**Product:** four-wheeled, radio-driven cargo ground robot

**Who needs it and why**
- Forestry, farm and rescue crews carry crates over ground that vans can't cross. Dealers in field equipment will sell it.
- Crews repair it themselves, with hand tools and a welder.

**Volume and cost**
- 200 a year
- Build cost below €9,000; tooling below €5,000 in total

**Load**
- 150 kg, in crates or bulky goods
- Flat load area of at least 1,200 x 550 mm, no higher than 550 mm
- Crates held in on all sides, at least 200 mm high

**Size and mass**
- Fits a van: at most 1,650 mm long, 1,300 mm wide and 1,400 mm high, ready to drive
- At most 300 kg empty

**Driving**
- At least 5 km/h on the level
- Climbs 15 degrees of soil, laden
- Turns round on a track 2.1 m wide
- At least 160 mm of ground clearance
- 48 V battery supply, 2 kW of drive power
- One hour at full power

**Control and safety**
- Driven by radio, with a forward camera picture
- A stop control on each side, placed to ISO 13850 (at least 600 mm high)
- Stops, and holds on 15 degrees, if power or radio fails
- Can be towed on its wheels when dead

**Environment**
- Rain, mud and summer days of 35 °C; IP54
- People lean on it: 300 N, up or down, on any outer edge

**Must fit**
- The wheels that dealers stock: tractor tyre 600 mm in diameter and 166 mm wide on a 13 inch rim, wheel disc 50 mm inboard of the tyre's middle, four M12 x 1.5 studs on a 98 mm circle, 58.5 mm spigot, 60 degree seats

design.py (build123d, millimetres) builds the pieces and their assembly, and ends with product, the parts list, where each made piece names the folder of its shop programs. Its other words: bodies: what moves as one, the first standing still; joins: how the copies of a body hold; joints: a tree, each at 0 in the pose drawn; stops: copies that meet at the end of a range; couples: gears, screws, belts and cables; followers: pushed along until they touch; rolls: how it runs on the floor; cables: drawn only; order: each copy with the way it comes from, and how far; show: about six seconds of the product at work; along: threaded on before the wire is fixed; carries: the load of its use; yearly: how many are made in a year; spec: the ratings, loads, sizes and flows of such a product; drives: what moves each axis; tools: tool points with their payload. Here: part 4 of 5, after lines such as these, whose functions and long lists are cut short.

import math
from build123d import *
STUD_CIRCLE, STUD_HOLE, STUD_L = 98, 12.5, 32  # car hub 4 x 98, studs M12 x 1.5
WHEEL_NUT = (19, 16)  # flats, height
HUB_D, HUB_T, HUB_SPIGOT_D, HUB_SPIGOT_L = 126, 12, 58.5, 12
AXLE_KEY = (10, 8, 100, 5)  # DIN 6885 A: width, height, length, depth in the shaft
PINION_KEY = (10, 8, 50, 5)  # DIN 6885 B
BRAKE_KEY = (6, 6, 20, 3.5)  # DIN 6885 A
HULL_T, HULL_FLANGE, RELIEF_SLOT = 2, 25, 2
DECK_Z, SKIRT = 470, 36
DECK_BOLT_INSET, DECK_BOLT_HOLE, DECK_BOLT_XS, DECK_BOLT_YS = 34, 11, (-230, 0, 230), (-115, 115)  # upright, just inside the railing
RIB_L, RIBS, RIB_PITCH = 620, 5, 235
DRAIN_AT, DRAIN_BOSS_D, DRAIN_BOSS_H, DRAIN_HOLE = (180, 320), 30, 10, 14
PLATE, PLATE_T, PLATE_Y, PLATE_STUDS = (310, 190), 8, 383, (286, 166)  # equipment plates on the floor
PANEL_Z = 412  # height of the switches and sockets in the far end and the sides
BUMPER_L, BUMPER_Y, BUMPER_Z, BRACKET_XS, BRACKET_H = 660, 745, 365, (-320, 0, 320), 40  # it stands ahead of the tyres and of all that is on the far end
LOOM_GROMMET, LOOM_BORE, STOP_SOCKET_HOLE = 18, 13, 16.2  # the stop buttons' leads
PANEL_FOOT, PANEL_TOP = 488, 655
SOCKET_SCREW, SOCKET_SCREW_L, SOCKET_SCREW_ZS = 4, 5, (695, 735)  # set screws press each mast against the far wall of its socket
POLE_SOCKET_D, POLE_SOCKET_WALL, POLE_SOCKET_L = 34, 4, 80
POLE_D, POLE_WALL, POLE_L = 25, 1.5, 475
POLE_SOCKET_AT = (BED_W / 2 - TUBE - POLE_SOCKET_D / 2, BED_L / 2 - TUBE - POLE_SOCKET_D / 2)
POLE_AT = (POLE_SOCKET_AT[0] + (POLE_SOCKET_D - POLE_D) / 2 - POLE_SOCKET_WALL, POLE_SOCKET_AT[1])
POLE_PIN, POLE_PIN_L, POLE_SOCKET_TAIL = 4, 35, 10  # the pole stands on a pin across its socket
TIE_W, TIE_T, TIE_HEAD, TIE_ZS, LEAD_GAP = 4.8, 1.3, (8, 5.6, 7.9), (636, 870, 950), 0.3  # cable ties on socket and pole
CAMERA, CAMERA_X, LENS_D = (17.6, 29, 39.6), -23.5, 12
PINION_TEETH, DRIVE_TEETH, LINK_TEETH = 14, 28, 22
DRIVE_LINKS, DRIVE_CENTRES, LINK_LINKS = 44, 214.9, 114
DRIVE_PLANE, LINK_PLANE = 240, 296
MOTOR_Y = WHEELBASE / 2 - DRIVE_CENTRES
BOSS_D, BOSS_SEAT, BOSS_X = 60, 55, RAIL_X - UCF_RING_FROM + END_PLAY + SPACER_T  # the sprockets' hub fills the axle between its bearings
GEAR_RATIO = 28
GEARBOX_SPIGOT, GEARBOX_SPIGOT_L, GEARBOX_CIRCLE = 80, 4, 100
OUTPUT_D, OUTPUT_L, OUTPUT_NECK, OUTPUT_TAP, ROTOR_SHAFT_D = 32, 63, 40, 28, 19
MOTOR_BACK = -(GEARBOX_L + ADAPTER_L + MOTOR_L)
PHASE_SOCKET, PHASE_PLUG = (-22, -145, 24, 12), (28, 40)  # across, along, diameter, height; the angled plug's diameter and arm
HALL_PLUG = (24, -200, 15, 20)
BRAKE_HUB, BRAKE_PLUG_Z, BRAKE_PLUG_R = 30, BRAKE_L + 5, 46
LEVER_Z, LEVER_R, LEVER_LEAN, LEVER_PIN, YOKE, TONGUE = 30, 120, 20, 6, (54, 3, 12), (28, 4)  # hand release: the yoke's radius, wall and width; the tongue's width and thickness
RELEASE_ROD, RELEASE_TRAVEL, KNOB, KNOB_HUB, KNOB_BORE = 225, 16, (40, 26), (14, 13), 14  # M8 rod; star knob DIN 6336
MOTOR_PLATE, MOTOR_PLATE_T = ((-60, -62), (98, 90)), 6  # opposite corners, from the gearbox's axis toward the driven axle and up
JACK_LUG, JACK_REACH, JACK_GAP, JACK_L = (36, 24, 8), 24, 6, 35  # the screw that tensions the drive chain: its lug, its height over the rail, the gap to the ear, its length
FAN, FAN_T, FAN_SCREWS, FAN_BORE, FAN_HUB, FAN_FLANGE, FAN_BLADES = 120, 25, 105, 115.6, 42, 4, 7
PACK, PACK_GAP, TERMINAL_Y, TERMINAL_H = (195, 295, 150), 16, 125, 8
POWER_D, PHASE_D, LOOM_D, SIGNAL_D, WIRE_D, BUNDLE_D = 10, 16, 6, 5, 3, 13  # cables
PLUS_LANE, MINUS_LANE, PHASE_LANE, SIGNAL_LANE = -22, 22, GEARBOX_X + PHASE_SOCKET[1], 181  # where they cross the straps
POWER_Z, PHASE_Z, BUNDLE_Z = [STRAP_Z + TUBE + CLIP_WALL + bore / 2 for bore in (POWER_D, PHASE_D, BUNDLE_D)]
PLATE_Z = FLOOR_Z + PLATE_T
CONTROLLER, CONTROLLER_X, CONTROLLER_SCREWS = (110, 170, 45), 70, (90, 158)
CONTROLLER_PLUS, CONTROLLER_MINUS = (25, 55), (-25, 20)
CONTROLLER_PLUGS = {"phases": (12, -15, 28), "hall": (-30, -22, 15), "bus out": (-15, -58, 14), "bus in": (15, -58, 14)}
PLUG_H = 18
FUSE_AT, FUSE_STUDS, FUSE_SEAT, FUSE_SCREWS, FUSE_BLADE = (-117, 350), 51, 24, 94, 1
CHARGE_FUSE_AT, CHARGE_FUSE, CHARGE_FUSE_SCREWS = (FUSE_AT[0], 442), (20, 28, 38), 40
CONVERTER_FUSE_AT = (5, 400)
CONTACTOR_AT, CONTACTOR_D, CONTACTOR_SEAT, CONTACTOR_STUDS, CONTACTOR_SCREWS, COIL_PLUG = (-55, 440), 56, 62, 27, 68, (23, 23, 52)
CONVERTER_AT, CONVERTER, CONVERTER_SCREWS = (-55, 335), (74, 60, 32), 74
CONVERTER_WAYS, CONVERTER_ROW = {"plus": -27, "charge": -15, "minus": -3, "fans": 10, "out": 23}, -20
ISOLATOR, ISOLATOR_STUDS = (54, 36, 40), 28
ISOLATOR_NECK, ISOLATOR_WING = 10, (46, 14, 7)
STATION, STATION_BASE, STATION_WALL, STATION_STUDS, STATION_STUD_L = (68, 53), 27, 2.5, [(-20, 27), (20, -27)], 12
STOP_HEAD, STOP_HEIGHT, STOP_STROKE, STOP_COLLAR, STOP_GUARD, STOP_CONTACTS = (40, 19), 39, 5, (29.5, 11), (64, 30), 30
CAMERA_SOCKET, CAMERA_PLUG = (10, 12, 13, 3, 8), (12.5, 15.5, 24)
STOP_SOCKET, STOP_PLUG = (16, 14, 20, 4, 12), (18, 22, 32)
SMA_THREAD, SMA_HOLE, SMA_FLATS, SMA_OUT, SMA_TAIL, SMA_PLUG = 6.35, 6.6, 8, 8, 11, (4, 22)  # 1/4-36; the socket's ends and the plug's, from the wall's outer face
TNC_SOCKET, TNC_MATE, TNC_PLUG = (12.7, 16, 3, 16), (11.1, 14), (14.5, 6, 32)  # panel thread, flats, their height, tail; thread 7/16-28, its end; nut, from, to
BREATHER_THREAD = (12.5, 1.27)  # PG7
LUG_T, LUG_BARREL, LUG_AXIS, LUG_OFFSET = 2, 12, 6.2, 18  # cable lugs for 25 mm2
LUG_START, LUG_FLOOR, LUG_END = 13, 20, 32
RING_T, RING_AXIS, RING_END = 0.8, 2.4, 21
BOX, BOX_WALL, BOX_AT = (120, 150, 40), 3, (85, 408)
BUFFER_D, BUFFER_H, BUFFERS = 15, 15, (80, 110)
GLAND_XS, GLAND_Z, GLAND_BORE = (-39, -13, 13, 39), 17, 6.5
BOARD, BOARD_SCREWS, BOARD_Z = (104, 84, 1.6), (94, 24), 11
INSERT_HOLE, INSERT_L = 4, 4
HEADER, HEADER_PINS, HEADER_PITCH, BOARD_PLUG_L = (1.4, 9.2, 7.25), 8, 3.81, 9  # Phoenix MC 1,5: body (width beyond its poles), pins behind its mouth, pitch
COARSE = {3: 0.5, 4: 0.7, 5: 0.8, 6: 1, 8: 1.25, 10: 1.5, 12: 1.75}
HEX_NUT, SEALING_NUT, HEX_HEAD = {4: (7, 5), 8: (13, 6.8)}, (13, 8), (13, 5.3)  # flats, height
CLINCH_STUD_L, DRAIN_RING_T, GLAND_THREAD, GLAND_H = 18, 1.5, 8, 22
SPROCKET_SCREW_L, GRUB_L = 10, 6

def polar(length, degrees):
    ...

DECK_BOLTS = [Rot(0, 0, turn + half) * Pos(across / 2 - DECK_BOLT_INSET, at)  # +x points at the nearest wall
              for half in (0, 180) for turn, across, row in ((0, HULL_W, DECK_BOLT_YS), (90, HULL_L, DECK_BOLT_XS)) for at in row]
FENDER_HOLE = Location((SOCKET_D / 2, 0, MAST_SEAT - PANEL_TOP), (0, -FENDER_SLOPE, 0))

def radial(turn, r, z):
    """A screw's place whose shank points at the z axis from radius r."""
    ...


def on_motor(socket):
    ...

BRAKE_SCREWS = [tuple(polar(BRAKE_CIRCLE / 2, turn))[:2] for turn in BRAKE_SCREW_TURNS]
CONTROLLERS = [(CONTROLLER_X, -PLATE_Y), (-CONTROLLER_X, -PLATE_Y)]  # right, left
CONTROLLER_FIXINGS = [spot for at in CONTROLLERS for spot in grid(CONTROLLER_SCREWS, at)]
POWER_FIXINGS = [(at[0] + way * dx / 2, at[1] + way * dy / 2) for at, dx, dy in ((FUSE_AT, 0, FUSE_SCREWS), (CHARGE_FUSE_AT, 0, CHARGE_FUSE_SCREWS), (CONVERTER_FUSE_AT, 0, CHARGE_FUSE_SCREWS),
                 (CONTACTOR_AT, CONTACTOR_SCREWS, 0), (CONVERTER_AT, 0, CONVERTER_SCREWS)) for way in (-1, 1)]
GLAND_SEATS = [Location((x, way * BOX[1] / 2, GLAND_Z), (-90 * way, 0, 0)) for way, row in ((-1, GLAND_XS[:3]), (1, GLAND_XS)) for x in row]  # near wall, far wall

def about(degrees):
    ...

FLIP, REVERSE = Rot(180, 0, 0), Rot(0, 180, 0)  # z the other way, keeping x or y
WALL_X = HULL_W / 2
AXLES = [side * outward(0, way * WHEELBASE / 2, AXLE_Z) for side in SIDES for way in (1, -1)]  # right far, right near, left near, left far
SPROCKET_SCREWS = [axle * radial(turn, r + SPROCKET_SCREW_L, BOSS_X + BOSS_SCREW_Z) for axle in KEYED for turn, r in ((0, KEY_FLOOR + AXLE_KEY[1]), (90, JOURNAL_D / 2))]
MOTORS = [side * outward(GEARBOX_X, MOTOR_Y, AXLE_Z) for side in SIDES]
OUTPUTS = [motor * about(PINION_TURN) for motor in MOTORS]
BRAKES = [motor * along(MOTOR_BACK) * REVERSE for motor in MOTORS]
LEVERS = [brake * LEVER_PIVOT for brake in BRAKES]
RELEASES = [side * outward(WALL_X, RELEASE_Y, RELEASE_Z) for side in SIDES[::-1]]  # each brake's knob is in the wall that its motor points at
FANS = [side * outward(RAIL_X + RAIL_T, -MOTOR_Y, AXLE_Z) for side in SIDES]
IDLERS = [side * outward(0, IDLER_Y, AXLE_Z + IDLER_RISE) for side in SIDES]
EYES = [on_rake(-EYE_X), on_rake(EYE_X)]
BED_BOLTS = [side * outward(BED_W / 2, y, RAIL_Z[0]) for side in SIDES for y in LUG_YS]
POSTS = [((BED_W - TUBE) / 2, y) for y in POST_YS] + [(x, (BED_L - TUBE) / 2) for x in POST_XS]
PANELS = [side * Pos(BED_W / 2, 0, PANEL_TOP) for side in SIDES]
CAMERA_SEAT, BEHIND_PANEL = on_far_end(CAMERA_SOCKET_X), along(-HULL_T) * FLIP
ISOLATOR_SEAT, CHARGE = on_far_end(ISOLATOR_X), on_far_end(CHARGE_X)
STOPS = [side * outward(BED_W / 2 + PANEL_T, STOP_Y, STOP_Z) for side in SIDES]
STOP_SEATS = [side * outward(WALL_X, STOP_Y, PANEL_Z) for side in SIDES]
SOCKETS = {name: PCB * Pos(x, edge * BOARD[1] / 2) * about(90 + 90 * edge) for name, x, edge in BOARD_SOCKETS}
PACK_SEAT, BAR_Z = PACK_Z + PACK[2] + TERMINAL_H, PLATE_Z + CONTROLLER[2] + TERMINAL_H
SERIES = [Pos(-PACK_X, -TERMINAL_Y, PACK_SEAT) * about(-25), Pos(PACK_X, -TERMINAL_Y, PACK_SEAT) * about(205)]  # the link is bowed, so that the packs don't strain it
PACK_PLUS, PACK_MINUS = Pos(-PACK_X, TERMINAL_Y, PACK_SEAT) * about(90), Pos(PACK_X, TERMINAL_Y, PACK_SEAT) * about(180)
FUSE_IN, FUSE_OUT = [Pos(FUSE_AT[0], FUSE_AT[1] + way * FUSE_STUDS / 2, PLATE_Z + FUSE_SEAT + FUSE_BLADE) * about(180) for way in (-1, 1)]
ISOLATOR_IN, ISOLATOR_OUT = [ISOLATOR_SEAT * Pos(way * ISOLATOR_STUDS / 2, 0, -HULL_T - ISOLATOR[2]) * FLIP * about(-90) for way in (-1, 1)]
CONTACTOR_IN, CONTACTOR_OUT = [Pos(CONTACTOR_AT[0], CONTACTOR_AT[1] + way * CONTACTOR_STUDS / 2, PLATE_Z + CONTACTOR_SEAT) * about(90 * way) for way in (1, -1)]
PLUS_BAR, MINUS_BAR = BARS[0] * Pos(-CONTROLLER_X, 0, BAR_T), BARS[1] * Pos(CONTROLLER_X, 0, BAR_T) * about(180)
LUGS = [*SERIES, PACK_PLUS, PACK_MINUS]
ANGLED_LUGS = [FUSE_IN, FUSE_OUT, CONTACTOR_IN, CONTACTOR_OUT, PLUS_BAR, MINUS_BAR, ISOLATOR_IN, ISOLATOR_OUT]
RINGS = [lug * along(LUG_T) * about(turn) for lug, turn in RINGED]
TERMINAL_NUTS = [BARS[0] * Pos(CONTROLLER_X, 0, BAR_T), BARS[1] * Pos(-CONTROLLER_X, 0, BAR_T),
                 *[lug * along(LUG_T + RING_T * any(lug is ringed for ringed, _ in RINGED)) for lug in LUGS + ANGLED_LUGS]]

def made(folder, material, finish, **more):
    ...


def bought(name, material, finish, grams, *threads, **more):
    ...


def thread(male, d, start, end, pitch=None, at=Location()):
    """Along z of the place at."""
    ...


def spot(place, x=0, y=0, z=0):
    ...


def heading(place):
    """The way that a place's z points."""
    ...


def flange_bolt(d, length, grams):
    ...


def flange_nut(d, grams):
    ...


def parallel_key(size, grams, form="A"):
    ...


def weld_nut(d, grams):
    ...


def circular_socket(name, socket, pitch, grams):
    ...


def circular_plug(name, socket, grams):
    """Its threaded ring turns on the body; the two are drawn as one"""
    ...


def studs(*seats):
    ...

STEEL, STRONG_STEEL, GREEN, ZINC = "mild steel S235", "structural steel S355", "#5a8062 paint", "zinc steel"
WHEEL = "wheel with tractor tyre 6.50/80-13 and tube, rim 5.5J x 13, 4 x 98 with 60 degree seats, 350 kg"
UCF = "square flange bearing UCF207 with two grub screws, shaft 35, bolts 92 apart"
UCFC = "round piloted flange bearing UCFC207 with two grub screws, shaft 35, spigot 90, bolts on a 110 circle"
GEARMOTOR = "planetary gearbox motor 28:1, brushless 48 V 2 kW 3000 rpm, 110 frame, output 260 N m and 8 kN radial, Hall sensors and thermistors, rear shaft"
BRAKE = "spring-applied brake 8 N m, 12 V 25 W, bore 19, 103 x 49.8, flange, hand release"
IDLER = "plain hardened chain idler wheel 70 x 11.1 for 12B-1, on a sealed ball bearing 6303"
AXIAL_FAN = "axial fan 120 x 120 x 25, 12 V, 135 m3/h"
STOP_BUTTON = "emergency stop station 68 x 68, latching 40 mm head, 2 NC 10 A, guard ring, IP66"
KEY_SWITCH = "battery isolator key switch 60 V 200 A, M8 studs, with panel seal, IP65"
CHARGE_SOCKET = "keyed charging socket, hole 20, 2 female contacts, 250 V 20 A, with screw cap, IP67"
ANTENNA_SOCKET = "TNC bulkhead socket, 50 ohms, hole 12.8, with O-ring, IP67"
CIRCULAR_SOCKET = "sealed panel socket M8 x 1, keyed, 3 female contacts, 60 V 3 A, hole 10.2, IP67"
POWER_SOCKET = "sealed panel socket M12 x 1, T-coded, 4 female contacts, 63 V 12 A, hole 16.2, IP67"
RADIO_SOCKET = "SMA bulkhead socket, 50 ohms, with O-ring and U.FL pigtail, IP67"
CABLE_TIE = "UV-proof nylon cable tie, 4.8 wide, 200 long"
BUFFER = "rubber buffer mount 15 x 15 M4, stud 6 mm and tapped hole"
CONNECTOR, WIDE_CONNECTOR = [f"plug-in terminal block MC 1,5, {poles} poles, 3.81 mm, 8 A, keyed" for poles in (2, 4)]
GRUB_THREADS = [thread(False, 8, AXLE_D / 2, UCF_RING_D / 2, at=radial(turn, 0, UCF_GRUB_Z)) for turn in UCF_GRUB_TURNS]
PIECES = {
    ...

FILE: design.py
    "Drain boss": made("drain_boss", STEEL, GREEN, threads=[thread(False, 12, 0, DRAIN_BOSS_H, 1.5)]),
    "Hull gasket": made("hull_gasket", "foam", "black foam"),
    "Deck": made("deck", STEEL, GREEN),
    "Deck rib": made("deck_rib", STEEL, GREEN),
    "Deck strip": made("deck_strip", STEEL, GREEN),
    "Deck lug": made("deck_lug", STEEL, GREEN),
    "Lug shim": made("lug_shim", STEEL, ZINC),
    "Lower rail": made("lower_rail", STEEL, GREEN),
    "Sleeve": made("sleeve", STEEL, ZINC),
    "Top rail": made("top_rail", STEEL, GREEN),
    "End rail": made("end_rail", STEEL, GREEN),
    "Post": made("post", STEEL, GREEN),
    "Right panel": made("right_panel", STEEL, GREEN),
    "Left panel": made("left_panel", STEEL, GREEN),
    "Stay": made("stay", STEEL, GREEN),
    "Mast socket": made("mast_socket", STEEL, "#9aa8bc paint"),
    "Mast": made("mast", "PVC", "#9ba3a6 plastic"),
    "Mast cap": made("mast_cap", "ASA", "black plastic"),
    "Pole socket": made("pole_socket", STEEL, GREEN),
    "Pole": made("pole", STEEL, "#45483a paint"),
    "Radome": made("radome", "PVC", "white plastic"),
    "Camera housing": made("camera_housing", "ASA", "#6b7350 plastic"),
    "Camera lid": made("camera_lid", "ASA", "#6b7350 plastic"),
    "Axle": made("axle", STRONG_STEEL, "black paint"),
    "Hub": made("hub", STRONG_STEEL, "black paint"),
    "Sprocket hub": made("sprocket_hub", STRONG_STEEL, "blackened steel"),
    "Axle spacer": made("axle_spacer", STEEL, ZINC),
    "Seal carrier": made("seal_carrier", STEEL, ZINC),
    "Motor plate": made("motor_plate", STEEL, ZINC),
    "Idler stub": made("idler_stub", "free-cutting steel 11SMnPb30", ZINC),
    "Idler spacer": made("idler_spacer", STEEL, ZINC),
    "Battery strap": made("battery_strap", STEEL, ZINC),
    "Strap pad": made("strap_pad", "foam", "black foam"),
    "Heat plate": made("heat_plate", "aluminium 5052-H32", "aluminium"),
    "Power plate": made("power_plate", "aluminium 5052-H32", "aluminium"),
    "Bus bar": made("bus_bar", "copper", "tin"),
    "Electronics box": made("electronics_box", "ASA", "light grey plastic"),
    "Box lid": made("box_lid", "aluminium 5052-H32", "aluminium"),
    "Box gasket": made("box_gasket", "foam", "black foam"),
    "Control board": made("control_board", "FR4", "green"),

    "Rim": bought(WHEEL, STEEL, "#22252b paint", 5300),
    "Tyre": bought(WHEEL, "rubber", "#3a3a3c rubber", 6900),
    "Inner tube": bought(WHEEL, "butyl rubber", "black rubber", 800),
    "Wheel stud": bought("knurled wheel stud M12 x 1.5 x 32, class 10.9", "steel", "blackened steel", 42, thread(True, 12, HUB_T - 3, STUD_L, 1.5)),
    "Wheel nut": bought("open wheel nut M12 x 1.5, 60 degree cone, 19 across flats, class 10, zinc plated", "steel", ZINC, 22, thread(False, 12, 0, WHEEL_NUT[1], 1.5)),
    "Bearing housing": bought(UCF, "cast iron", "#2f4a3a paint", 1020),
    "Bearing outer ring": bought(UCF, "bearing steel 100Cr6", "bright steel", 264),
    "Bearing inner ring": bought(UCF, "bearing steel 100Cr6", "bright steel", 216, *GRUB_THREADS),
    "Grub screw": bought(UCF, "steel", "blackened steel", 2, thread(True, 8, 0, -GRUB_L)),
    "Piloted housing": bought(UCFC, "cast iron", "#2f4a3a paint", 1100),
    "Piloted outer ring": bought(UCFC, "bearing steel 100Cr6", "bright steel", 264),
    "Piloted inner ring": bought(UCFC, "bearing steel 100Cr6", "bright steel", 216, *GRUB_THREADS),
    "Piloted grub screw": bought(UCFC, "steel", "blackened steel", 2, thread(True, 8, 0, -GRUB_L)),
    "Shaft seal": bought("rotary shaft seal 40 x 52 x 7, type AS, nbr", "rubber", "black rubber", 13),
    "Seal sleeve": bought("hardened and plunge-ground inner ring IR 35 x 40 x 20", "bearing steel 100Cr6", "bright steel", 45),
    "Circlip": bought("shaft circlip DIN 471 35 x 1.5, groove 33 x 1.6", "spring steel", "blackened steel", 4, flexible=True),
    "Axle key": parallel_key(AXLE_KEY, 61),
    "Pinion key": parallel_key(PINION_KEY, 31, "B"),
    "Brake key": parallel_key(BRAKE_KEY, 5),
    "Link sprocket": bought(f"weld-on plate sprocket 12B-1, {LINK_TEETH} teeth, bore {BOSS_SEAT}, low-carbon steel, case-hardened teeth", "steel", "blackened steel", 1000),
    "Drive sprocket": bought(f"weld-on plate sprocket 12B-1, {DRIVE_TEETH} teeth, bore {BOSS_SEAT}, low-carbon steel, case-hardened teeth", "steel", "blackened steel", 1750),
    "Pinion": bought(f"sprocket 12B-1, {PINION_TEETH} teeth, hub on both sides, bore {OUTPUT_D}, keyway {PINION_KEY[0]}, hardened teeth", "steel C45", "blackened steel", 1040),
    "Pinion washer": bought("large washer ISO 7094 M12, 13 x 44 x 4, zinc plated", "steel", ZINC, 43),
    "Sprocket screw": {"bought": f"ISO4026 M8x{SPROCKET_SCREW_L}"},
    "Pinion screw": flange_bolt(12, 30, 50),
    "Idler": bought(IDLER, "steel C45", "blackened steel", 265),
    "Idler ring": bought(IDLER, "bearing steel 100Cr6", "bright steel", 35),
    "Drive chain": bought(f"roller chain 12B-1, {DRIVE_LINKS} links with joining link", "steel", "grey steel", 1047),
    "Link chain": bought(f"roller chain 12B-1, {LINK_LINKS} links with joining link", "steel", "grey steel", 2713),
    "Gearbox": bought(GEARMOTOR, "steel", "grey steel", 3300, *[thread(False, 10, 0, -18, at=about(45 + 90 * k) * Pos(GEARBOX_CIRCLE / 2, 0)) for k in range(4)]),
    "Gearbox output": bought(GEARMOTOR, "steel", "bright steel", 1700, thread(False, 12, OUTPUT_L, OUTPUT_L - OUTPUT_TAP)),
    "Motor": bought(GEARMOTOR, "aluminium", "black paint", 1850, *[thread(False, 5, MOTOR_BACK, MOTOR_BACK + 14, at=Pos(x, y)) for x, y in BRAKE_SCREWS],
                    thread(True, PHASE_SOCKET[2], 0, PHASE_SOCKET[3], 1, on_motor(PHASE_SOCKET))),
    "Motor stator": bought(GEARMOTOR, "electrical steel and copper", "copper", 3900),
    "Motor rotor": bought(GEARMOTOR, "steel with magnets", "steel", 2250),
    "Brake": bought(BRAKE, STEEL, ZINC, 1440),
    "Brake armature": bought(BRAKE, STEEL, "grey steel", 350),
    "Brake disc": bought(BRAKE, "steel hub, aluminium disc with linings", "black paint", 145),
    "Brake lever": bought(BRAKE, STEEL, ZINC, 115),
    "Release knob": bought("star knob 40, M8 threaded bush, DIN 6336", "PA6-GF30", "black plastic", 20, thread(False, 8, 0, KNOB_BORE)),
    "Release rod": {"bought": f"ROD M8x{RELEASE_ROD}"},
    "Release stop nut": bought("self-locking sealing nut M8 with polyamide ring, zinc plated", "steel", ZINC, 5.5, thread(False, 8, 0, SEALING_NUT[1])),
    "Motor plug": bought("angled motor plug, keyed, 3 contacts 80 A, with swivel housing and locking ring, IP67", "zinc", "nickel", 110, thread(False, PHASE_SOCKET[2], 0, PHASE_SOCKET[3], 1)),
    "Fan frame": bought(AXIAL_FAN, "PBT-GF30", "black plastic", 101.5),
    "Fan rotor": bought(AXIAL_FAN, "PBT-GF30", "black plastic", 70),

    "Battery": bought("LiFePO4 battery 25.6 V 60 Ah, 150 A peak, for use in series, with protection board, thermistors and carrying strap, M8 studs", "ABS", "#2c4f8c plastic", 16000,
                      *studs(*[Pos(0, y, PACK[2] + TERMINAL_H) for y in (-TERMINAL_Y, TERMINAL_Y)])),
    "Motor controller": bought("brushless motor controller 48 V, 60 A, 120 A peak, battery current limit, Hall inputs, RS-485", "aluminium", "aluminium", 1100,
                               *studs(*[Pos(x, y, CONTROLLER[2] + TERMINAL_H) for x, y in (CONTROLLER_PLUS, CONTROLLER_MINUS)])),
    "Fuse holder": bought("MEGA fuse holder 70 V, M8 studs", "PBT-GF30", "black plastic", 95, *studs(*[Pos(0, way * FUSE_STUDS / 2, FUSE_SEAT) for way in (-1, 1)])),
    "Fuse": bought("MEGA fuse 125 A 70 V", "copper", "#3f8f4a plastic", 12),
    "Charge fuse": bought("blade fuse 15 A 80 V in its holder", "PBT-GF30", "black plastic", 30),
    "Converter fuse": bought("blade fuse 5 A 80 V in its holder", "PBT-GF30", "black plastic", 30),
    "Contactor": bought("sealed contactor 48 V 200 A with precharge resistor, coil 12 V 6 W, M8 studs", "PA6-GF30", "black plastic", 430,
                        *studs(*[Pos(0, way * CONTACTOR_STUDS / 2, CONTACTOR_SEAT) for way in (-1, 1)])),
    "Converter": bought("DC-DC converter 48 V to 12 V 10 A, potted, short-circuit proof, with a second minus terminal and two outputs", "aluminium", "aluminium", 280),
    "Isolator": bought(KEY_SWITCH, "PA6-GF30", "black plastic", 140, thread(True, 22, -HULL_T, ISOLATOR_NECK, 1.5),
                       *studs(*[Pos(way * ISOLATOR_STUDS / 2, 0, -HULL_T - ISOLATOR[2]) * FLIP for way in (-1, 1)])),
    "Isolator key": bought(KEY_SWITCH, "PA6", "red plastic", 10),
    "Isolator nut": bought("panel nut M22 x 1.5", "brass", "nickel", 8, thread(False, 22, 0, 4, 1.5)),
    "Stop button box": bought(STOP_BUTTON, "PC", "grey plastic", 45),
    "Stop button body": bought(STOP_BUTTON, "PC", "yellow plastic", 92),
    "Stop button": bought(STOP_BUTTON, "PA6", "red plastic", 14),
    "Stop button stud": {"bought": f"STUD M4x{STATION_STUD_L}"},
    "Stop button nut": {"bought": "ISO10511 M4"},
    "Stop socket": circular_socket(POWER_SOCKET, STOP_SOCKET, 1.5, 20),
    "Stop socket nut": bought(POWER_SOCKET, "brass", "nickel", 3, thread(False, STOP_SOCKET[0], 0, 3, 1.5)),
    "Stop plug": circular_plug("sealed angled plug M12 x 1, T-coded, 4 pins, 63 V 12 A, IP67", STOP_SOCKET, 18),
    "Charge socket": bought(CHARGE_SOCKET, "zinc", "nickel", 19, thread(True, 20, -HULL_T, 11, 1)),
    "Charge socket nut": bought(CHARGE_SOCKET, "brass", "nickel", 3, thread(False, 20, 0, 3, 1)),
    "Charge socket cap": bought(CHARGE_SOCKET, "zinc", "nickel", 12, thread(False, 20, 5, 11, 1)),
    "Cable lug": bought("tubular cable lug 25 mm2, M8, its barrel in heat-shrink sleeve", "copper", "tin", 12),
    "Angled cable lug": bought("tubular cable lug 25 mm2, M8, 90 degrees, its barrel in heat-shrink sleeve", "copper", "tin", 13),
    "Ring terminal": bought("insulated ring terminal 2.5 mm2, M8", "copper", "tin", 2),
    "Terminal cap": bought("push-on insulating cap for an M8 flange nut", "rubber", "black rubber", 2.5),
    "Bar sleeve": bought("heat-shrink sleeve 19 to 9.5, adhesive-lined, 600 V", "TPE", "black rubber", 4),
    "Radio socket": bought(RADIO_SOCKET, "brass", "gold", 4, thread(True, SMA_THREAD, -BOX_WALL, SMA_OUT, 0.706)),
    "Radio socket nut": bought(RADIO_SOCKET, "brass", "gold", 0.4, thread(False, SMA_THREAD, 0, 2, 0.706)),
    "Radio plug": bought("SMA crimp plug, 50 ohms, straight", "brass", "gold", 3.5, thread(False, SMA_THREAD, SMA_PLUG[0], SMA_OUT, 0.706)),
    "Gland": {"bought": "GLAND M12", "finish": "black plastic"},
    "Antenna socket": bought(ANTENNA_SOCKET, "brass", "nickel", 16, thread(True, TNC_SOCKET[0], 0, -9, 0.907), thread(True, TNC_MATE[0], TNC_PLUG[1], TNC_MATE[1], 0.907)),
    "Antenna socket nut": bought(ANTENNA_SOCKET, "brass", "nickel", 2, thread(False, TNC_SOCKET[0], 0, TNC_SOCKET[2], 0.907)),
    "Antenna plug": bought("TNC crimp plug, 50 ohms, straight, IP67", "brass", "nickel", 13, thread(False, TNC_MATE[0], TNC_PLUG[1], TNC_MATE[1], 0.907)),
    "Camera socket": circular_socket(CIRCULAR_SOCKET, CAMERA_SOCKET, 0.75, 6.2),
    "Camera socket nut": bought(CIRCULAR_SOCKET, "brass", "nickel", 1, thread(False, CAMERA_SOCKET[0], 0, 2.5, 0.75)),
    "Camera plug": circular_plug("sealed angled plug M8 x 1, keyed, 3 pins, 60 V 3 A, IP67", CAMERA_SOCKET, 6),
    "Breather": bought("membrane vent plug PG7, IP67", "PA6", "black plastic", 3, thread(True, BREATHER_THREAD[0], 0, -GLAND_THREAD, BREATHER_THREAD[1])),
    "Breather nut": bought("lock nut PG7", "PA6", "black plastic", 1, thread(False, BREATHER_THREAD[0], 0, 5, BREATHER_THREAD[1])),
    "Socket tie": bought(CABLE_TIE, "PA6", "black plastic", 1.4),
    "Pole tie": bought(CABLE_TIE, "PA6", "black plastic", 1.4),
    "Gland nut": bought("gland lock nut M12 x 1.5", "PA6", "black plastic", 1, thread(False, 12, 0, 4, 1.5)),
    "Rail grommet": bought("split rubber grommet, hole 12, bore 6, panel 4", "rubber", "black rubber", 1),
    "Loom grommet": bought("split rubber grommet, hole 18, bore 13, panel 4", "rubber", "black rubber", 1.6),
    "Fender grommet": bought("split rubber grommet, hole 16, bore 6, panel 1.5", "rubber", "black rubber", 1.5),
    "Small clip": bought("cushioned cable clip DIN 3016, 10 mm, band 12", "steel", ZINC, 6.5),
    "Large clip": bought("cushioned cable clip DIN 3016, 16 mm, band 12", "steel", ZINC, 8.5),
    "Signal clip": bought("cushioned cable clip DIN 3016, 13 mm, band 12", "steel", ZINC, 7.5),
    "Buffer foot": bought(BUFFER, "steel", ZINC, 2.6, thread(True, 4, 0, -6)),
    "Buffer rubber": bought(BUFFER, "rubber", "black rubber", 2.4),
    "Buffer top": bought(BUFFER, "steel", ZINC, 2.3, thread(False, 4, BUFFER_H, BUFFER_H - 4)),
    "Board socket": bought(CONNECTOR, "PA6", "#3f8f4a plastic", 0.7),
    "Board plug": bought(CONNECTOR, "PA6", "#3f8f4a plastic", 1.6),
    "Wide board socket": bought(WIDE_CONNECTOR, "PA6", "#3f8f4a plastic", 1.2),
    "Wide board plug": bought(WIDE_CONNECTOR, "PA6", "#3f8f4a plastic", 3),
    "Receiver": bought("radio control receiver module 868 MHz, 5 V 0.1 A, serial output, U.FL socket", "FR4", "black plastic", 5),
    "Control antenna": bought("sleeve dipole antenna 868 MHz, SMA", "TPE", "black plastic", 20),
    "Video antenna": bought("sleeve dipole antenna 5.8 GHz, SMA", "TPE", "black plastic", 10),
    "Camera": bought("driving camera with 5.8 GHz video transmitter, 12 V 0.3 A, IP67", "ABS", "black plastic", 28),

    **{name: weld_nut(12, 15) for name in ("Bearing weld nut", "Motor weld nut")},
    **{name: weld_nut(8, 5.5) for name in ("Deck weld nut", "Release weld nut")},
    "Clinch stud": {"bought": f"STUD M6x{CLINCH_STUD_L}"},
    # The deck closes the hull against twisting, so its bolts (class 10.9, 25 N m) clamp steel on steel, on seats left in primer. Non-setting sealant goes under head and washer.
    "Deck washer": bought("large washer ISO 7093 M8, 8.4 x 24 x 2, 300 HV, zinc plated", "steel", ZINC, 6.2),
    "Pole pin": bought(f"slotted spring pin ISO 8752 {POLE_PIN} x {POLE_PIN_L}, heavy duty, stainless", "stainless spring steel 301", "steel", 2.1),
    "Drain plug": bought("screw plug DIN908 M12x1.5", "steel", ZINC, 13, thread(True, 12, 0, -12, 1.5)),
    "Drain ring": bought("sealing ring DIN7603 A 12 x 18 x 1.5, copper", "copper", "copper", 2),
    "Outer bearing bolt": {"bought": "ISO4762 M12x30"},
    "Inner bearing bolt": flange_bolt(12, 30, 50),
    "Motor bolt": flange_bolt(12, 20, 42),
    "Idler bolt": flange_bolt(10, 120, 86),
    "Deck bolt": {"bought": "ISO7380 M8x16"},
    "Jack screw": {"bought": f"ISO4017 M8x{JACK_L}"},
    "Jack nut": {"bought": "ISO4032 M8"},
    "Bed bolt": flange_bolt(6, 35, 11),
    "Strap bolt": flange_bolt(6, 30, 10),
    "Idler nut": flange_nut(10, 12),
    "Terminal nut": flange_nut(8, 7),
    **{name: flange_nut(6, 3.4) for name in ("Plate nut", "Bed nut")},
    "Gearbox screw": {"bought": "ISO4762 M10x20"},
    "Brake screw": {"bought": "ISO4762 M5x60"},
    "Unit screw": {"bought": "ISO4762 M5x12"},
    "Mast screw": {"bought": f"ISO4026 M{SOCKET_SCREW}x{SOCKET_SCREW_L}"},
    "Buffer screw": {"bought": "ISO7045 M4x6"},
    "Board screw": {"bought": "ISO7045 M3x6"},
    "Lid screw": {"bought": "ISO7045 M3x8"},
    "Insert": {"bought": f"INSERT M3x{INSERT_L}"},
    "Clip screw": {"bought": "TAPPING 4.8x13"},
    "Fan screw": {"bought": "TAPPING 5.5x13"},
    "Housing screw": {"bought": "TAPPING 3.5x9.5"},
    "Camera lid screw": {"bought": "TAPPING 2.9x9.5"},
    "Crate": bought("wooden transport crate 785 x 440 x 230", "pine", "#d9c69a paint", 10000, prop=True),
}


def copy(name, k=0):
    return f"{name}-{k + 1}"


def copies(name, count, lot=0):
    """The copies of one lot, when each lot has count of them."""
    return [copy(name, lot * count + k) for k in range(count)]


def each(k, *names):
    return [copy(name, k) for name in names]


SIDE_NAMES = ["right", "left"]
WHEEL_NAMES = ["right far wheel", "right near wheel", "left near wheel", "left far wheel"]
BODIES = {"frame": ["Hull bottom-1"], "isolator key": ["Isolator key-1"]}
for k, name in enumerate(WHEEL_NAMES):
    BODIES[name] = [*each(k, "Axle", "Hub", "Rim", "Tyre", "Inner tube", "Axle key", "Sprocket hub", "Link sprocket", "Seal sleeve", "Axle spacer", "Circlip", "Bearing inner ring", "Piloted inner ring"),
                    *copies("Drive sprocket", 1 - k % 2, k // 2), *copies("Wheel stud", 4, k), *copies("Wheel nut", 4, k),
                    *copies("Grub screw", 2, k), *copies("Piloted grub screw", 2, k), *copies("Sprocket screw", 2, k)]
for s, side in enumerate(SIDE_NAMES):
    BODIES[f"{side} output"] = each(s, "Gearbox output", "Pinion key", "Pinion", "Pinion washer", "Pinion screw")
    BODIES[f"{side} rotor"] = each(s, "Motor rotor", "Brake key", "Brake disc")
    BODIES[f"{side} idler"] = each(s, "Idler")
    BODIES[f"{side} fan"] = each(s, "Fan rotor")
    BODIES[f"{side} stop button"] = each(s, "Stop button")
    BODIES[f"{side} brake lever"] = each(s, "Brake lever")
    BODIES[f"{side} brake release"] = each(s, "Release rod", "Release knob", "Release stop nut")


def hinge(name, place, x):
    return {"name": name, "type": "hinge", "on": "frame", "moves": name, "at": spot(place, z=x), "axis": [1, 0, 0]}


def control(name, kind, place, travel, **more):
    """It is worked against the z of its place."""
    return {"name": name, "type": kind, "on": "frame", "moves": name, "at": spot(place), "axis": heading(place * FLIP), "range": [0, travel], **more}


JOINTS = [hinge(name, place, WALL_X) for name, place in zip(WHEEL_NAMES, AXLES)]
COUPLES, DRIVES, FOLLOWERS, END_STOPS = [], [], [], []
RELEASE_TURN, LEVER_SWING = 360 * RELEASE_TRAVEL / COARSE[8], math.ceil(math.degrees(RELEASE_TRAVEL / LEVER_R))

for s, side in enumerate(SIDE_NAMES):
    driven, linked = WHEEL_NAMES[2 * s:2 * s + 2]
    JOINTS += [hinge(f"{side} output", MOTORS[s], 0), hinge(f"{side} rotor", MOTORS[s], MOTOR_BACK), hinge(f"{side} idler", IDLERS[s], LINK_PLANE), hinge(f"{side} fan", FANS[s], 0),
               control(f"{side} stop button", "slide", STOPS[s], STOP_STROKE, holds_by=each(s, "Stop button", "Stop button body")),
               control(f"{side} brake lever", "hinge", LEVERS[s] * Rot(0, 90, 0), LEVER_SWING),
               # For towing, each knob is screwed in to the wall and stays there. Screwed out tight, its stop nut seals the thread.
               # The board tries both brakes with the motors at every start, and doesn't drive while one is released.
               control(f"{side} brake release", "screw", RELEASES[s], RELEASE_TURN, pitch=COARSE[8], holds_by=each(s, "Release stop nut", "Release weld nut"))]
    FOLLOWERS.append({"joint": f"{side} brake lever", "between": each(s, "Brake lever", "Release rod"), "toward": -1})
    END_STOPS += [{"joint": f"{side} brake release", "at": 0, "between": each(s, "Release stop nut", "Release weld nut")},
                  {"joint": f"{side} brake release", "at": RELEASE_TURN, "between": [copy("Release knob", s), copy("Hull side", 1 - s)]}]
    COUPLES += [{"follows": linked, "drive": driven, "between": copies("Link sprocket", 2, s)[::-1], "belt": copy("Link chain", s)},
                {"follows": f"{side} idler", "drive": driven, "between": [copy("Idler", s), copy("Link sprocket", 2 * s)], "belt": copy("Link chain", s), "crossed": True},
                {"follows": f"{side} output", "drive": driven, "ratio": DRIVE_TEETH / PINION_TEETH, "between": each(s, "Pinion", "Drive sprocket"), "belt": copy("Drive chain", s)},
                {"follows": f"{side} rotor", "drive": f"{side} output", "ratio": GEAR_RATIO, "between": each(s, "Motor rotor", "Gearbox output"), "unit": True}]
    # 6.4 N m at 3000 rpm, and 9.5 at the controller's limit, through 28:1 and 28:14 at 85 per cent: 6.1 km/h, and a pull of 2.0 kN rated (23 degrees on soil, laden), 3.0 kN peak.
    # A spin on the spot at 420 kg asks 285 N m a side at a friction of 0.7, 325 at 0.8, and the peak at 1.1.
    # The drive chain pulls 3.6 kN rated, an eighth of its breaking load, and 5.3 kN at the peak or on the brake; the motor plate's four M12 bolts hold 22 kN by friction.
    # The keys of pinion and axle bear 66 MPa rated, and under 100 at the peak.
    DRIVES.append({"joint": driven, "by": each(s, "Motor stator", "Motor rotor"), "rated": 304, "peak": 450, "speed": 321, "brake": True})
JOINTS.append(control("isolator key", "hinge", ISOLATOR_SEAT * FLIP, 90, holds_by=["Isolator key-1", "Isolator-1"]))


def joined(how, base, *others):
    return [[base, other, how] for other in others]


# Welds are MIG, and tight all round on the hull's skin, the doublers and the drain bosses; weld nuts are projection-welded. No bead is drawn
JOINS = [*joined("weld", "Hull bottom-1", *copies("Hull side", 2), *copies("Doubler", 4), *copies("Inner rail", 2), *copies("Motor rest", 2), "Battery tray-1", *copies("Eye plate", 2), *copies("Drain boss", 2)),
         *joined("press", "Hull bottom-1", *copies("Clinch stud", 8)),
         *[[bracket, other, "weld"] for bracket in copies("Bumper bracket", len(BRACKET_XS)) for other in ("Hull bottom-1", "Bumper-1")],
         *joined("press", "Pole socket-1", "Pole pin-1"),
         *joined("weld", "Battery tray-1", *copies("Strap post", 2)),
         *joined("weld", "Deck-1", *copies("Deck rib", RIBS), *copies("Deck strip", 2), *copies("Deck lug", 8)),
         *joined("weld", "Mast socket-1", "Right panel-1", "Top rail-1"),
         *joined("weld", "Pole socket-1", "Top rail-1", "End rail-3"),
         *joined("glue", "Mast cap-1", "Mast-1", "Control antenna-1"),
         *joined("glue", "Mast cap-2", "Radome-1", "Video antenna-1"),
         *joined("glue", "Pole-1", "Radome-1"),
         *joined("glue", "Hull gasket-1", *copies("Hull side", 2), "Hull bottom-1"),  # self-adhesive; all foam is drawn at its free thickness, sunk into what squeezes it
         ["Socket tie-1", "Pole socket-1", "tie"], *[[tie, "Pole-1", "tie"] for tie in copies("Pole tie", 2)],
         *joined("glue", "Electronics box-1", "Box gasket-1"),
         *joined("press", "Electronics box-1", *copies("Insert", 8)),  # knurled, and melted in with a hot tip
         *joined("solder", "Control board-1", *copies("Board socket", len(SOCKETS) - 1), "Wide board socket-1", "Receiver-1"),
         *joined("rests", "Deck-1", "Crate-1")]
for s, panel in enumerate(("Right panel-1", "Left panel-1")):
    posts, ends, lugs = copies("Post", len(POSTS), s), copies("End rail", 4), copies("Hull lug", len(DECK_BOLTS) // 2, s)
    JOINS += [*joined("weld", copy("Hull side", s), *copies("Doubler", 2, s), *copies("Cross member", 2), copy("Release weld nut", 1 - s)),
              *joined("weld", copy("Idler strut", s), *each(s, "Hull side", "Inner rail", "Idler cheek")),
              *joined("weld", copy("Inner rail", s), *copies("Bearing weld nut", 8, s), *copies("Motor weld nut", 4, s), *copies("Cross member", 2), copy("Jack lug", s)),
              *joined("weld", copy("Hull side", s), *lugs[:len(DECK_BOLT_YS)]), *joined("weld", "Hull bottom-1", *lugs[len(DECK_BOLT_YS):]),
              *joined("press", panel, *copies("Stop button stud", 2, s)),
              *joined("glue", *each(s, "Bus bar", "Bar sleeve")),
              *joined("weld", copy("Lower rail", s), *posts[:4], *ends[:2]),
              *joined("weld", copy("Top rail", s), *posts[:4], *ends[2:], *copies("Stay", 4, s)),
              *joined("weld", ends[s], *posts[4:]), *joined("weld", ends[2 + s], *posts[4:]),
              *joined("weld", panel, *posts[:4], *copies("Stay", 4, s)),
              *joined("glue", copy("Battery strap", s), *copies("Strap pad", 2, s))]
JOINS += [[*each(k, "Hull lug", "Deck weld nut"), "weld"] for k in range(len(DECK_BOLTS))]
JOINS += [[*each(k, "Terminal nut", "Terminal cap"), "press"] for k in range(len(TERMINAL_NUTS))]
for k in range(4):
    JOINS += [*joined("weld", copy("Axle", k), copy("Hub", k)), *joined("press", copy("Hub", k), *copies("Wheel stud", 4, k)), *joined("press", copy("Seal carrier", k), copy("Shaft seal", k)),
              *joined("weld", *each(k, "Sprocket hub", "Link sprocket"), *copies("Drive sprocket", 1 - k % 2, k // 2)),
              *joined("clamp", *each(k, "Axle", "Circlip")),
              *joined("glue", *each(k, "Axle", "Seal sleeve")),  # retaining compound, which also seals under the sleeve
              *joined("glue", copy("Seal carrier", k), copy("Doubler", k))]  # flange sealant round the bore and the bolts; the bolts carry, and it parts for a repair

# ---- Order of assembly
ABOVE, BELOW, FAR, NEAR, OUT = [0, 0, 1], [0, 0, -1], [0, 1, 0], [0, -1, 0], [[1, 0, 0], [-1, 0, 0]]


def put(names, way=ABOVE, travel=300):
    return {"put": [names] if isinstance(names, str) else names, "from": way, "travel": travel}


def lowered(names, way, travel):
    """Down into the hull, then sideways onto its seat."""
    return {"put": [names] if isinstance(names, str) else names, "path": [[travel * v for v in way], [0, 0, 350]]}


def group(name, *steps):
    return {"group": name, "steps": list(steps)}


def screwed(name, places, numbers):
    return [put(copy(name, n), heading(places[n]), 20) for n in numbers]


def hull_steps():
    yield put("Hull bottom-1")
    yield put(copies("Clinch stud", 8), BELOW, 30)
    yield put(copies("Eye plate", 2), heading(EYES[0]), 30)
    for s, side in enumerate(SIDE_NAMES):
        yield group(f"{side} rail", put(copy("Inner rail", s)), put(copy("Jack lug", s), OUT[1 - s], 20), put(copies("Bearing weld nut", 8, s) + copies("Motor weld nut", 4, s), OUT[s], 20))
        yield put(f"@{side} rail", OUT[s], 200)
    yield put(copies("Cross member", 2))
    for s, side in enumerate(SIDE_NAMES):
        yield group(f"{side} strut", put(copy("Idler cheek", s)), put(copy("Idler strut", s), ABOVE, 30))
        yield put(f"@{side} strut")
    for s, side in enumerate(SIDE_NAMES):
        yield group(f"{side} wall", put(copy("Hull side", s)), put([*copies("Doubler", 2, s), copy("Release weld nut", 1 - s)], OUT[1 - s], 40))
        yield put(f"@{side} wall", OUT[s], 60)
    yield put(["Battery tray-1", *copies("Motor rest", 2)])
    yield put(copies("Strap post", 2))
    for k in range(len(DECK_BOLTS)):
        yield group(f"lug {k + 1}", put(copy("Hull lug", k)), put(copy("Deck weld nut", k), BELOW, 20))
        yield put(f"@lug {k + 1}", ABOVE, 30)
    yield from (put(copies("Bumper bracket", len(BRACKET_XS)), FAR, 100), put("Bumper-1", FAR, 30))
    yield put(copies("Drain boss", 2), BELOW, 20)
    yield put(copies("Drain ring", 2), BELOW, 20)
    yield put(copies("Drain plug", 2), BELOW, 20)
    for s, name in enumerate(("Antenna socket", "Breather")):
        yield put([copy(name), copy("Stop socket", s)], OUT[s], 30)
        yield lowered([copy(f"{name} nut"), copy("Stop socket nut", s)], OUT[1 - s], 40)
        yield lowered(copy("Loom grommet", s), OUT[1 - s], 20)
        yield put(each(s, "Fan frame", "Fan rotor"))
        yield lowered(copies("Fan screw", 4, s), OUT[1 - s], 20)
    yield lowered("Rail grommet-1", OUT[1], 20)
    yield lowered(["Isolator-1", "Charge socket-1"], NEAR, 50)
    yield put(["Isolator nut-1", "Charge socket nut-1", "Camera socket-1"], FAR, 30)
    yield put(["Isolator key-1", "Charge socket cap-1"], FAR, 30)
    yield lowered("Camera socket nut-1", NEAR, 40)


def axle_steps(k):
    """The outer bearing's spigot centres the carrier, so its bolts are tightened for good before the axle goes in."""
    out, inward = OUT[k // 2], OUT[1 - k // 2]
    yield group(f"carrier {k + 1}", put(copy("Seal carrier", k)), put(copy("Shaft seal", k), out, 20), put(copy("Seal sleeve", k), inward, 30))
    yield lowered(f"@carrier {k + 1}", inward, 40)
    yield put(each(k, "Piloted housing", "Piloted outer ring", "Piloted inner ring") + copies("Piloted grub screw", 2, k), out, 20)
    yield put(copies("Outer bearing bolt", 4, k), out, 40)
    yield group(f"sprockets {k + 1}", put(copy("Sprocket hub", k)), put(copy("Link sprocket", k), out, 50), *[put(name, inward, 50) for name in copies("Drive sprocket", 1 - k % 2, k // 2)])
    yield put(f"@sprockets {k + 1}")
    yield group(f"axle {k + 1}", put(copy("Axle", k)), put(copy("Hub", k), out, 30), put(copies("Wheel stud", 4, k), inward, 40))
    yield put(f"@axle {k + 1}", out, 260)
    yield lowered(copy("Axle key", k), inward, 180)
    yield from screwed("Sprocket screw", SPROCKET_SCREWS, (2 * k, 2 * k + 1))
    yield lowered(copy("Axle spacer", k), inward, 70)
    yield lowered(each(k, "Bearing housing", "Bearing outer ring", "Bearing inner ring") + copies("Grub screw", 2, k), inward, 60)
    yield lowered(copies("Inner bearing bolt", 4, k), inward, 60)
    yield lowered(copy("Circlip", k), inward, 20)


def idler_steps(s):
    aside = (FAR, NEAR)[s]
    yield group(f"idler {s + 1}", put(copy("Idler stub", s)), put(each(s, "Idler", "Idler ring"), OUT[s], 20))
    yield lowered(f"@idler {s + 1}", aside, 70)
    yield lowered(copy("Idler spacer", s), aside, 70)
    yield lowered(copy("Idler bolt", s), OUT[1 - s], 130)
    yield {"put": each(s, "Idler nut"), "path": [[20 * v for v in OUT[s]], [50 * v for v in aside], [-25 * v for v in OUT[s]], [0, 0, 350]]}
    yield {"put": each(s, "Link chain"), "in_place": "opened"}


def motor_steps(s):
    """The gearmotor is longer than the rails are apart: it goes in nose first, and swings down about the top edge of its plate."""
    out, inward, toward_axle = OUT[s], OUT[1 - s], (FAR, NEAR)[s]
    yield group(f"gearmotor {s + 1}", put(each(s, "Gearbox", "Gearbox output", "Motor", "Motor stator", "Motor rotor")), put(copy("Motor plate", s), out, 80),
                put(copies("Gearbox screw", 4, s), out, 30), put(copy("Pinion key", s), heading(OUTPUTS[s] * radial(0, 0, 0)), 20), put(copy("Pinion", s), out, 60),
                put(copy("Pinion washer", s), out, 20), put(copy("Pinion screw", s), out, 40), put(copy("Brake key", s), ABOVE, 20),
                put(each(s, "Brake", "Brake armature", "Brake disc", "Brake lever"), inward, 40), put(copies("Brake screw", 3, s), inward, 70))
    yield {"put": [f"@gearmotor {s + 1}"], "turn": {"at": spot(MOTORS[s], 0, MOTOR_PLATE[1][1], MOTOR_PLATE_T), "axis": toward_axle, "angle": 30}, "path": [[45 * inward[0], 0, 26], [0, 0, 350]]}
    yield lowered(copies("Motor bolt", 4, s), inward, 60)
    yield from (lowered(copy("Jack nut", s), toward_axle, 10), lowered(copy("Jack screw", s), toward_axle, 40), put(copy("Motor plug", s)))
    yield {"put": each(s, "Drive chain"), "in_place": "opened"}
    yield lowered(copy("Release stop nut", s), out, 30)
    yield from (put(copy("Release rod", s), inward, RELEASE_ROD), put(copy("Release knob", s), inward, 20))


def electric_steps():
    nuts, caps, lugs = copies("Terminal nut", len(TERMINAL_NUTS)), copies("Terminal cap", len(TERMINAL_NUTS)), copies("Angled cable lug", len(ANGLED_LUGS))
    yield put(["Heat plate-1", "Power plate-1"])
    yield put(copies("Plate nut", 8))
    yield put([*copies("Motor controller", 2), "Fuse holder-1", "Charge fuse-1", "Converter fuse-1", "Contactor-1", "Converter-1"])
    yield put(copies("Unit screw", len(CONTROLLER_FIXINGS + POWER_FIXINGS)))
    for k in range(4):
        yield put(each(k, "Buffer foot", "Buffer rubber", "Buffer top"))
    glands, gland_nuts = copies("Gland", len(GLAND_SEATS)), copies("Gland nut", len(GLAND_SEATS))
    yield group("box", put("Electronics box-1"), put(copies("Insert", 8), ABOVE, 50), put(glands[:3], NEAR, 20), put(glands[3:], FAR, 20), put(gland_nuts[:3], FAR, 10), put(gland_nuts[3:], NEAR, 10),
                put("Radio socket-1", FAR, 20), put("Radio socket nut-1", NEAR, 20))
    yield put("@box")
    yield put(copies("Buffer screw", 4))
    yield group("board", put("Control board-1"), put([*copies("Board socket", len(SOCKETS) - 1), "Wide board socket-1", "Receiver-1"], ABOVE, 20))
    yield put("@board")
    yield put(copies("Board screw", 4))
    yield lowered([*copies("Board plug", 3), "Radio plug-1"], NEAR, 7)
    yield lowered([*copies("Board plug", 3, 1), "Wide board plug-1"], FAR, 7)
    yield from (put("Box gasket-1"), put("Box lid-1"), put(copies("Lid screw", 4)), put(copies("Battery", 2)))
    for s in (0, 1):
        yield group(f"strap {s + 1}", put(copy("Battery strap", s)), put(copies("Strap pad", 2, s), BELOW, 20), put(copy("Sleeve", len(BED_BOLTS) + s), ABOVE, 30))
        yield put(f"@strap {s + 1}")
        yield group(f"bar {s + 1}", put(copy("Bus bar", s)), put(copy("Bar sleeve", s), OUT[s], 2 * CONTROLLER_X))
        yield put(f"@bar {s + 1}")
    yield put([*copies("Strap bolt", 2), *copies("Small clip", 4), *copies("Large clip", 2), *copies("Signal clip", 2), "Fuse-1"])
    yield put([*copies("Clip screw", 8), *copies("Cable lug", len(LUGS)), *lugs[:-2]])
    yield put(copies("Ring terminal", len(RINGS)))
    yield from (put(nuts[:-2]), put(lugs[-2:], NEAR, 20), put(nuts[-2:], NEAR, 20), put(caps[:-2]), put(caps[-2:], NEAR, 20))


def bed_steps():
    """The deck's bolts are reached from above, with the wheels on, and draw it down on the gasket. With those and four plugs out, it lifts off with railing and masts."""
    ends, posts = copies("End rail", 4), copies("Post", 2 * len(POSTS))
    yield put("Hull gasket-1")
    yield group("deck", put("Deck-1"), put(copies("Deck rib", RIBS) + copies("Deck strip", 2), BELOW, 60), put(copies("Deck lug", 8), ABOVE, 20))
    yield put("@deck", ABOVE, 100)
    yield from (put(copies(name, len(DECK_BOLTS))) for name in ("Deck washer", "Deck bolt"))
    for s, panel in enumerate(("Right panel-1", "Left panel-1")):
        yield group(f"panel {s + 1}", put(panel), put(copies("Stop button stud", 2, s), OUT[1 - s], 20))
    yield group("railing", put("Lower rail-1"), put(ends[:2]), put("Lower rail-2"), put(posts), put(copies("Top rail", 2)), put(ends[2:]), put("@panel 1", OUT[0], 40), put("@panel 2", OUT[1], 40),
                put(copies("Stay", 8)), put(["Mast socket-1", "Pole socket-1"]), put("Pole pin-1", OUT[1], 40), put("Fender grommet-1", heading(PANELS[0] * FENDER_HOLE * FLIP), 20))
    yield put("@railing")
    for s in (0, 1):
        yield from (put(copies("Sleeve", 4, s), OUT[s], 40), put(copies("Bed bolt", 4, s), OUT[s], 40), put(copies("Lug shim", 4, s), ABOVE, 40), lowered(copies("Bed nut", 4, s), OUT[1 - s], 70))
        yield from (put(copy("Stop button box", s), OUT[s], 20), put(copies("Stop button nut", 2, s), OUT[s], 40))
        yield from (put(copy("Gland", len(GLAND_SEATS) + s), BELOW, 20), put(copy("Gland nut", len(GLAND_SEATS) + s), ABOVE, 10))
        yield from (put(each(s, "Stop button body", "Stop button"), OUT[s], 40), put(copy("Stop plug", s), OUT[s], 20))
    yield group("mast", put("Mast cap-1"), put("Control antenna-1", BELOW, 40), put("Mast-1", BELOW, 220))
    yield from (put("@mast", ABOVE, 120), put(copies("Mast screw", 2), FAR, 20))
    yield group("radome", put("Mast cap-2"), put("Video antenna-1", BELOW, 40), put("Radome-1", BELOW, 120))
    yield group("pole", put("Pole-1"), put("Camera housing-1", ABOVE, 120), put([*copies("Housing screw", 2), "Camera-1"], FAR, 40), put("Camera lid-1", FAR, 20),
                put(copies("Camera lid screw", 2), FAR, 20), put("@radome", ABOVE, 40))
    yield from (put("@pole", ABOVE, 120), put(copies("Mast screw", 2, 1), OUT[1], 20), put("Antenna plug-1", OUT[0], 20), put("Camera plug-1", FAR, 20))
    yield {"put": ["Socket tie-1", *copies("Pole tie", 2)], "in_place": "tied"}
    for k in range(4):
        yield from (put(each(k, "Rim", "Tyre", "Inner tube"), OUT[k // 2], 100), put(copies("Wheel nut", 4, k), OUT[k // 2], 150))
    yield put("Crate-1")


ORDER = [*hull_steps(), *[step for k in range(4) for step in axle_steps(k)], *idler_steps(0), *idler_steps(1), *motor_steps(0), *motor_steps(1), *electric_steps(), *bed_steps()]


def cable(d, finish, *corners):
    """Straight runs on the frame, bent at 3.2 diameters round each corner."""
    points = [Vector(*corner) for corner in corners]
    ways = [(b - a).normalized() for a, b in zip(points, points[1:])]
    through = [(points[0], ways[0])]
    for corner, before, after in zip(points[1:], ways, ways[1:]):
        reach = d * max(3.2 * math.tan(math.radians(before.get_angle(after) / 2)), 1)
        through += [(corner - before * reach, before), (corner + after * reach, after)]
    return {"d": d, "finish": finish, "through": [["frame", [round(v, 2) for v in at], [round(v, 4) for v in way]] for at, way in [*through, (points[-1], ways[-1])]]}


def riser(at, z):
    """Straight up from a terminal to the level z."""
    return [at, (at[0], at[1], z)]


def from_lug(place, run):
    return [spot(place, LUG_FLOOR, 0, LUG_AXIS), spot(place, run, 0, LUG_AXIS)]


def in_barrel(place):
    return spot(place, LUG_OFFSET, 0, LUG_T + LUG_FLOOR - LUG_START)


def from_ring(place):
    return [spot(place, RING_END, 0, RING_AXIS), spot(place, 2 * RING_END, 0, RING_AXIS)]


def hall_plug(s):
    return spot(MOTORS[s] * on_motor(HALL_PLUG), z=HALL_PLUG[3])


def phase_plug(s):
    x, y, _ = spot(MOTORS[s] * on_motor(PHASE_SOCKET))
    return x, y - PHASE_PLUG[1], PHASE_Z


def to_fan(s, z):
    """Through the rail's window over the fan at the level z, and down to its frame."""
    return riser(spot(FANS[s], 0, FAN / 2 - 0.2, FAN_T - FAN_FLANGE - WIRE_D), z)[::-1]


def to_stop_socket(s, aside):
    """Through the rail's grommet, so far beside its middle."""
    return [spot(STOP_SEATS[s], aside, 0, z) for z in (STOP_LANE - WALL_X, -STOP_SOCKET[1])]


def controller_plug(s, name):
    return spot(Pos(*CONTROLLERS[s], PLATE_Z), *CONTROLLER_PLUGS[name][:2], CONTROLLER[2] + PLUG_H)


def converter_way(name, aside=0):
    return spot(Pos(*CONVERTER_AT, PLATE_Z), CONVERTER_WAYS[name], CONVERTER_ROW + aside, CONVERTER[2] + 10)


def from_board(socket, z):
    """Out through the gland opposite, and up to the level z."""
    start, corner = [spot(socket, 0, -run, GLAND_Z - BOARD_Z - BOARD[2]) for run in (BOARD_PLUG_L, GLAND_RUN)]
    return [start, *riser(corner, z)]


GLAND_RUN, LANE_END = 72, 110  # from the board's edge to a lead's first bend; how far a lane runs straight either side of the middle
LOW_Z, MID_Z, CROSS_Z, FAN_Z = 300, 330, 403, 396  # levels at which leads pass one another
HALL_LANE, BRAKE_LANE, BUS_LANE, FAN_LANE = [(SIGNAL_LANE + v.X, BUNDLE_Z + v.Y) for v in (*[polar(0.6 * SIGNAL_D, turn) for turn in (90, 210, 330)], polar(0.95 * SIGNAL_D, 30))]
STOP_LANE = spot(SOCKETS["stop"])[0]
ISOLATOR_Z, END_RUN_Y = PANEL_Z - LUG_OFFSET, 600
BRAKE_PLUGS = [spot(place, 0, BRAKE_PLUG_R, BRAKE_PLUG_Z) for place in BRAKES]
HALL_Y = hall_plug(0)[1]
LEAD_X, CAMERA_EXIT = POLE_AT[0] + CAMERA_X, spot(CAMERA_SEAT, 0, -CAMERA_PLUG[2], CAMERA_PLUG[1])
AT_SOCKET, AT_POLE = [(x, y - (d + SIGNAL_D) / 2 - LEAD_GAP) for (x, y), d in ((POLE_SOCKET_AT, POLE_SOCKET_D), (POLE_AT, POLE_D))]
CHARGE_IN, CHARGE_OUT = [(CHARGE_FUSE_AT[0], CHARGE_FUSE_AT[1] + way * CHARGE_FUSE[1] / 2, from_ring(RINGS[1])[0][2]) for way in (-1, 1)]
CONVERTER_IN, CONVERTER_OUT = [(CONVERTER_FUSE_AT[0], CONVERTER_FUSE_AT[1] + way * CHARGE_FUSE[1] / 2, CHARGE_IN[2]) for way in (1, -1)]
TAP = from_ring(RINGS[2])[0]
RED, BLACK, ORANGE, GREY = "red rubber", "black rubber", "orange rubber", "grey rubber"

# 48 V: two 25.6 V 60 Ah packs in series, 125 A fuse, isolator, contactor, bus bars; 25 mm2, every terminal capped. The controllers hold the packs to 50 A, and 125 A for 10 s:
#   so the two motors give 2 kW together, their rated torque up to half speed, and half of it at full speed.
#   Right and left motor: a controller each, 60 A and 120 A peak, by a phase cable 3 x 10 mm2 that bears 63 A (50 A at rated torque, 75 A at the peak);
#   Hall sensors and thermistors by a screened lead to the same controller.
#   Charge socket: 10 A, ahead of the isolator, 2.5 mm2 with a 15 A fuse of its own.
# 12 V: converter, 10 A, fed behind the isolator by 2.5 mm2 with a 5 A fuse at the tap; 0.3 A go to each fan, and 5.3 A to the control board, in leads of 0.75 mm2; the camera has 0.25 mm2.
#   Contactor coil 0.5 A, right and left brake 2.1 A each: a MOSFET and a 24 V suppressor each on the board, so that they drop at once.
#   The two stop buttons lie in series in two channels, on four-core leads: one channel feeds the three coils, through the watchdog relay's contact, and the other holds that relay in.
#   Camera and video transmitter 0.3 A: the board's fused camera socket, through the M8 plug on the far end; its antenna by a coaxial pigtail inside the pole.
# 5 V: regulator on the board, 0.2 A, for the microcontroller, the receiver (antenna by coaxial lead, through the SMA plug on the box and the TNC plug on the right side) and the RS-485 pair.
# Heat: at 50 A, 2,470 W go in and 1,700 W reach the wheels, so 770 W stay in the sealed hull. A fan blows along each motor, and drives the air round through the chain bays and over
#   3 m2 of steel, which then shed 22 W/K. That tends to 35 K, but the packs are flat after 70 minutes, when hull and drives (95 kJ/K) are 22 K up: 57 C round the packs on a 35 C day.
#   A motor runs 35 K over that air. Level driving takes a third of this; the thermistors cut the current back only in hotter weather or a long stall.
CABLES = [
    cable(POWER_D, BLACK, *from_lug(SERIES[0], 70), *from_lug(SERIES[1], 70)[::-1]),
    cable(POWER_D, RED, *from_lug(PACK_PLUS, 150), *riser(in_barrel(FUSE_IN), PACK_SEAT + LUG_AXIS)[::-1]),
    cable(POWER_D, RED, *riser(in_barrel(FUSE_OUT), ISOLATOR_Z), (in_barrel(ISOLATOR_IN)[0], END_RUN_Y, ISOLATOR_Z), in_barrel(ISOLATOR_IN)),
    cable(POWER_D, RED, in_barrel(ISOLATOR_OUT), (in_barrel(ISOLATOR_OUT)[0], END_RUN_Y, ISOLATOR_Z), *riser(in_barrel(CONTACTOR_IN), ISOLATOR_Z)[::-1]),
    cable(POWER_D, RED, *riser(in_barrel(CONTACTOR_OUT), POWER_Z), (PLUS_LANE, PLATE_Y - PLATE[1] / 2, POWER_Z), (PLUS_LANE, -LANE_END, POWER_Z), *riser(in_barrel(PLUS_BAR), POWER_Z)[::-1]),
    cable(POWER_D, BLACK, *from_lug(PACK_MINUS, 42), (MINUS_LANE, TERMINAL_Y, POWER_Z), (MINUS_LANE, -LANE_END, POWER_Z), *riser(in_barrel(MINUS_BAR), POWER_Z)[::-1]),
    cable(PHASE_D, ORANGE, phase_plug(0), (PHASE_LANE, -LANE_END, PHASE_Z), *riser(controller_plug(0, "phases"), PHASE_Z)[::-1]),
    cable(PHASE_D, ORANGE, phase_plug(1), *riser(controller_plug(1, "phases"), PHASE_Z)[::-1]),
    cable(SIGNAL_D, GREY, *riser(hall_plug(0), CROSS_Z), (HALL_LANE[0], HALL_Y, CROSS_Z), (HALL_LANE[0], LANE_END, HALL_LANE[1]), (HALL_LANE[0], -HALL_Y, HALL_LANE[1]),
          (HALL_LANE[0], -HALL_Y - 60, CROSS_Z), *riser(controller_plug(0, "hall"), CROSS_Z)[::-1]),
    cable(SIGNAL_D, GREY, *riser(hall_plug(1), CROSS_Z), *riser(controller_plug(1, "hall"), CROSS_Z)[::-1]),
    cable(SIGNAL_D, GREY, *from_board(SOCKETS["bus"], BUS_LANE[1]), (BUS_LANE[0], HALL_Y, BUS_LANE[1]), (BUS_LANE[0], controller_plug(0, "bus in")[1], BUS_LANE[1]), *riser(controller_plug(0, "bus in"), BUS_LANE[1])[::-1]),
    cable(SIGNAL_D, GREY, *riser(controller_plug(0, "bus out"), LOW_Z), *riser(controller_plug(1, "bus in"), LOW_Z)[::-1]),
    cable(SIGNAL_D, BLACK, *from_board(SOCKETS["right brake"], CROSS_Z), (BRAKE_PLUGS[0][0], BOX_AT[1] - BOARD[1] / 2 - GLAND_RUN, CROSS_Z), *riser(BRAKE_PLUGS[0], CROSS_Z)[::-1]),
    cable(SIGNAL_D, BLACK, *from_board(SOCKETS["left brake"], BRAKE_LANE[1]), (BRAKE_LANE[0], MOTOR_Y, BRAKE_LANE[1]), (BRAKE_LANE[0], -LANE_END, BRAKE_LANE[1]), *riser(BRAKE_PLUGS[1], BRAKE_LANE[1])[::-1]),
    cable(SIGNAL_D, BLACK, *from_board(SOCKETS["coil"], LOW_Z), *riser(spot(Pos(*CONTACTOR_AT, PLATE_Z), *COIL_PLUG), LOW_Z)[::-1]),
    cable(SIGNAL_D, RED, *riser(converter_way("out"), MID_Z), *from_board(SOCKETS["supply"], MID_Z)[::-1]),
    cable(LOOM_D, BLACK, *from_board(SOCKETS["stop"], PANEL_Z), *to_stop_socket(0, LOOM_BORE / 4)),
    cable(LOOM_D, BLACK, *to_stop_socket(0, -LOOM_BORE / 4)[::-1], *to_stop_socket(1, 0)),
    *[cable(LOOM_D, BLACK, *riser(spot(seat, 0, STOP_PLUG[2], STOP_PLUG[1]), DECK_Z), *riser(spot(stop, 0, -STOP_CONTACTS / 2, STATION_BASE / 2), PANEL_FOOT + 40)[::-1]) for seat, stop in zip(STOP_SEATS, STOPS)],
    cable(WIRE_D, BLACK, *riser(converter_way("fans", -2), FAN_Z), (0, HALL_Y + 20, FAN_Z), (FAN_LANE[0], HALL_Y + 20, FAN_Z), (FAN_LANE[0], LANE_END, FAN_LANE[1]), (FAN_LANE[0], -MOTOR_Y, FAN_LANE[1]), *to_fan(0, FAN_LANE[1])),
    cable(WIRE_D, BLACK, *riser(converter_way("fans", 2), FAN_Z), *to_fan(1, FAN_Z)),
    cable(WIRE_D, RED, TAP, *riser((CONVERTER_IN[0], TAP[1], CONVERTER_IN[2]), TAP[2])[::-1], CONVERTER_IN),
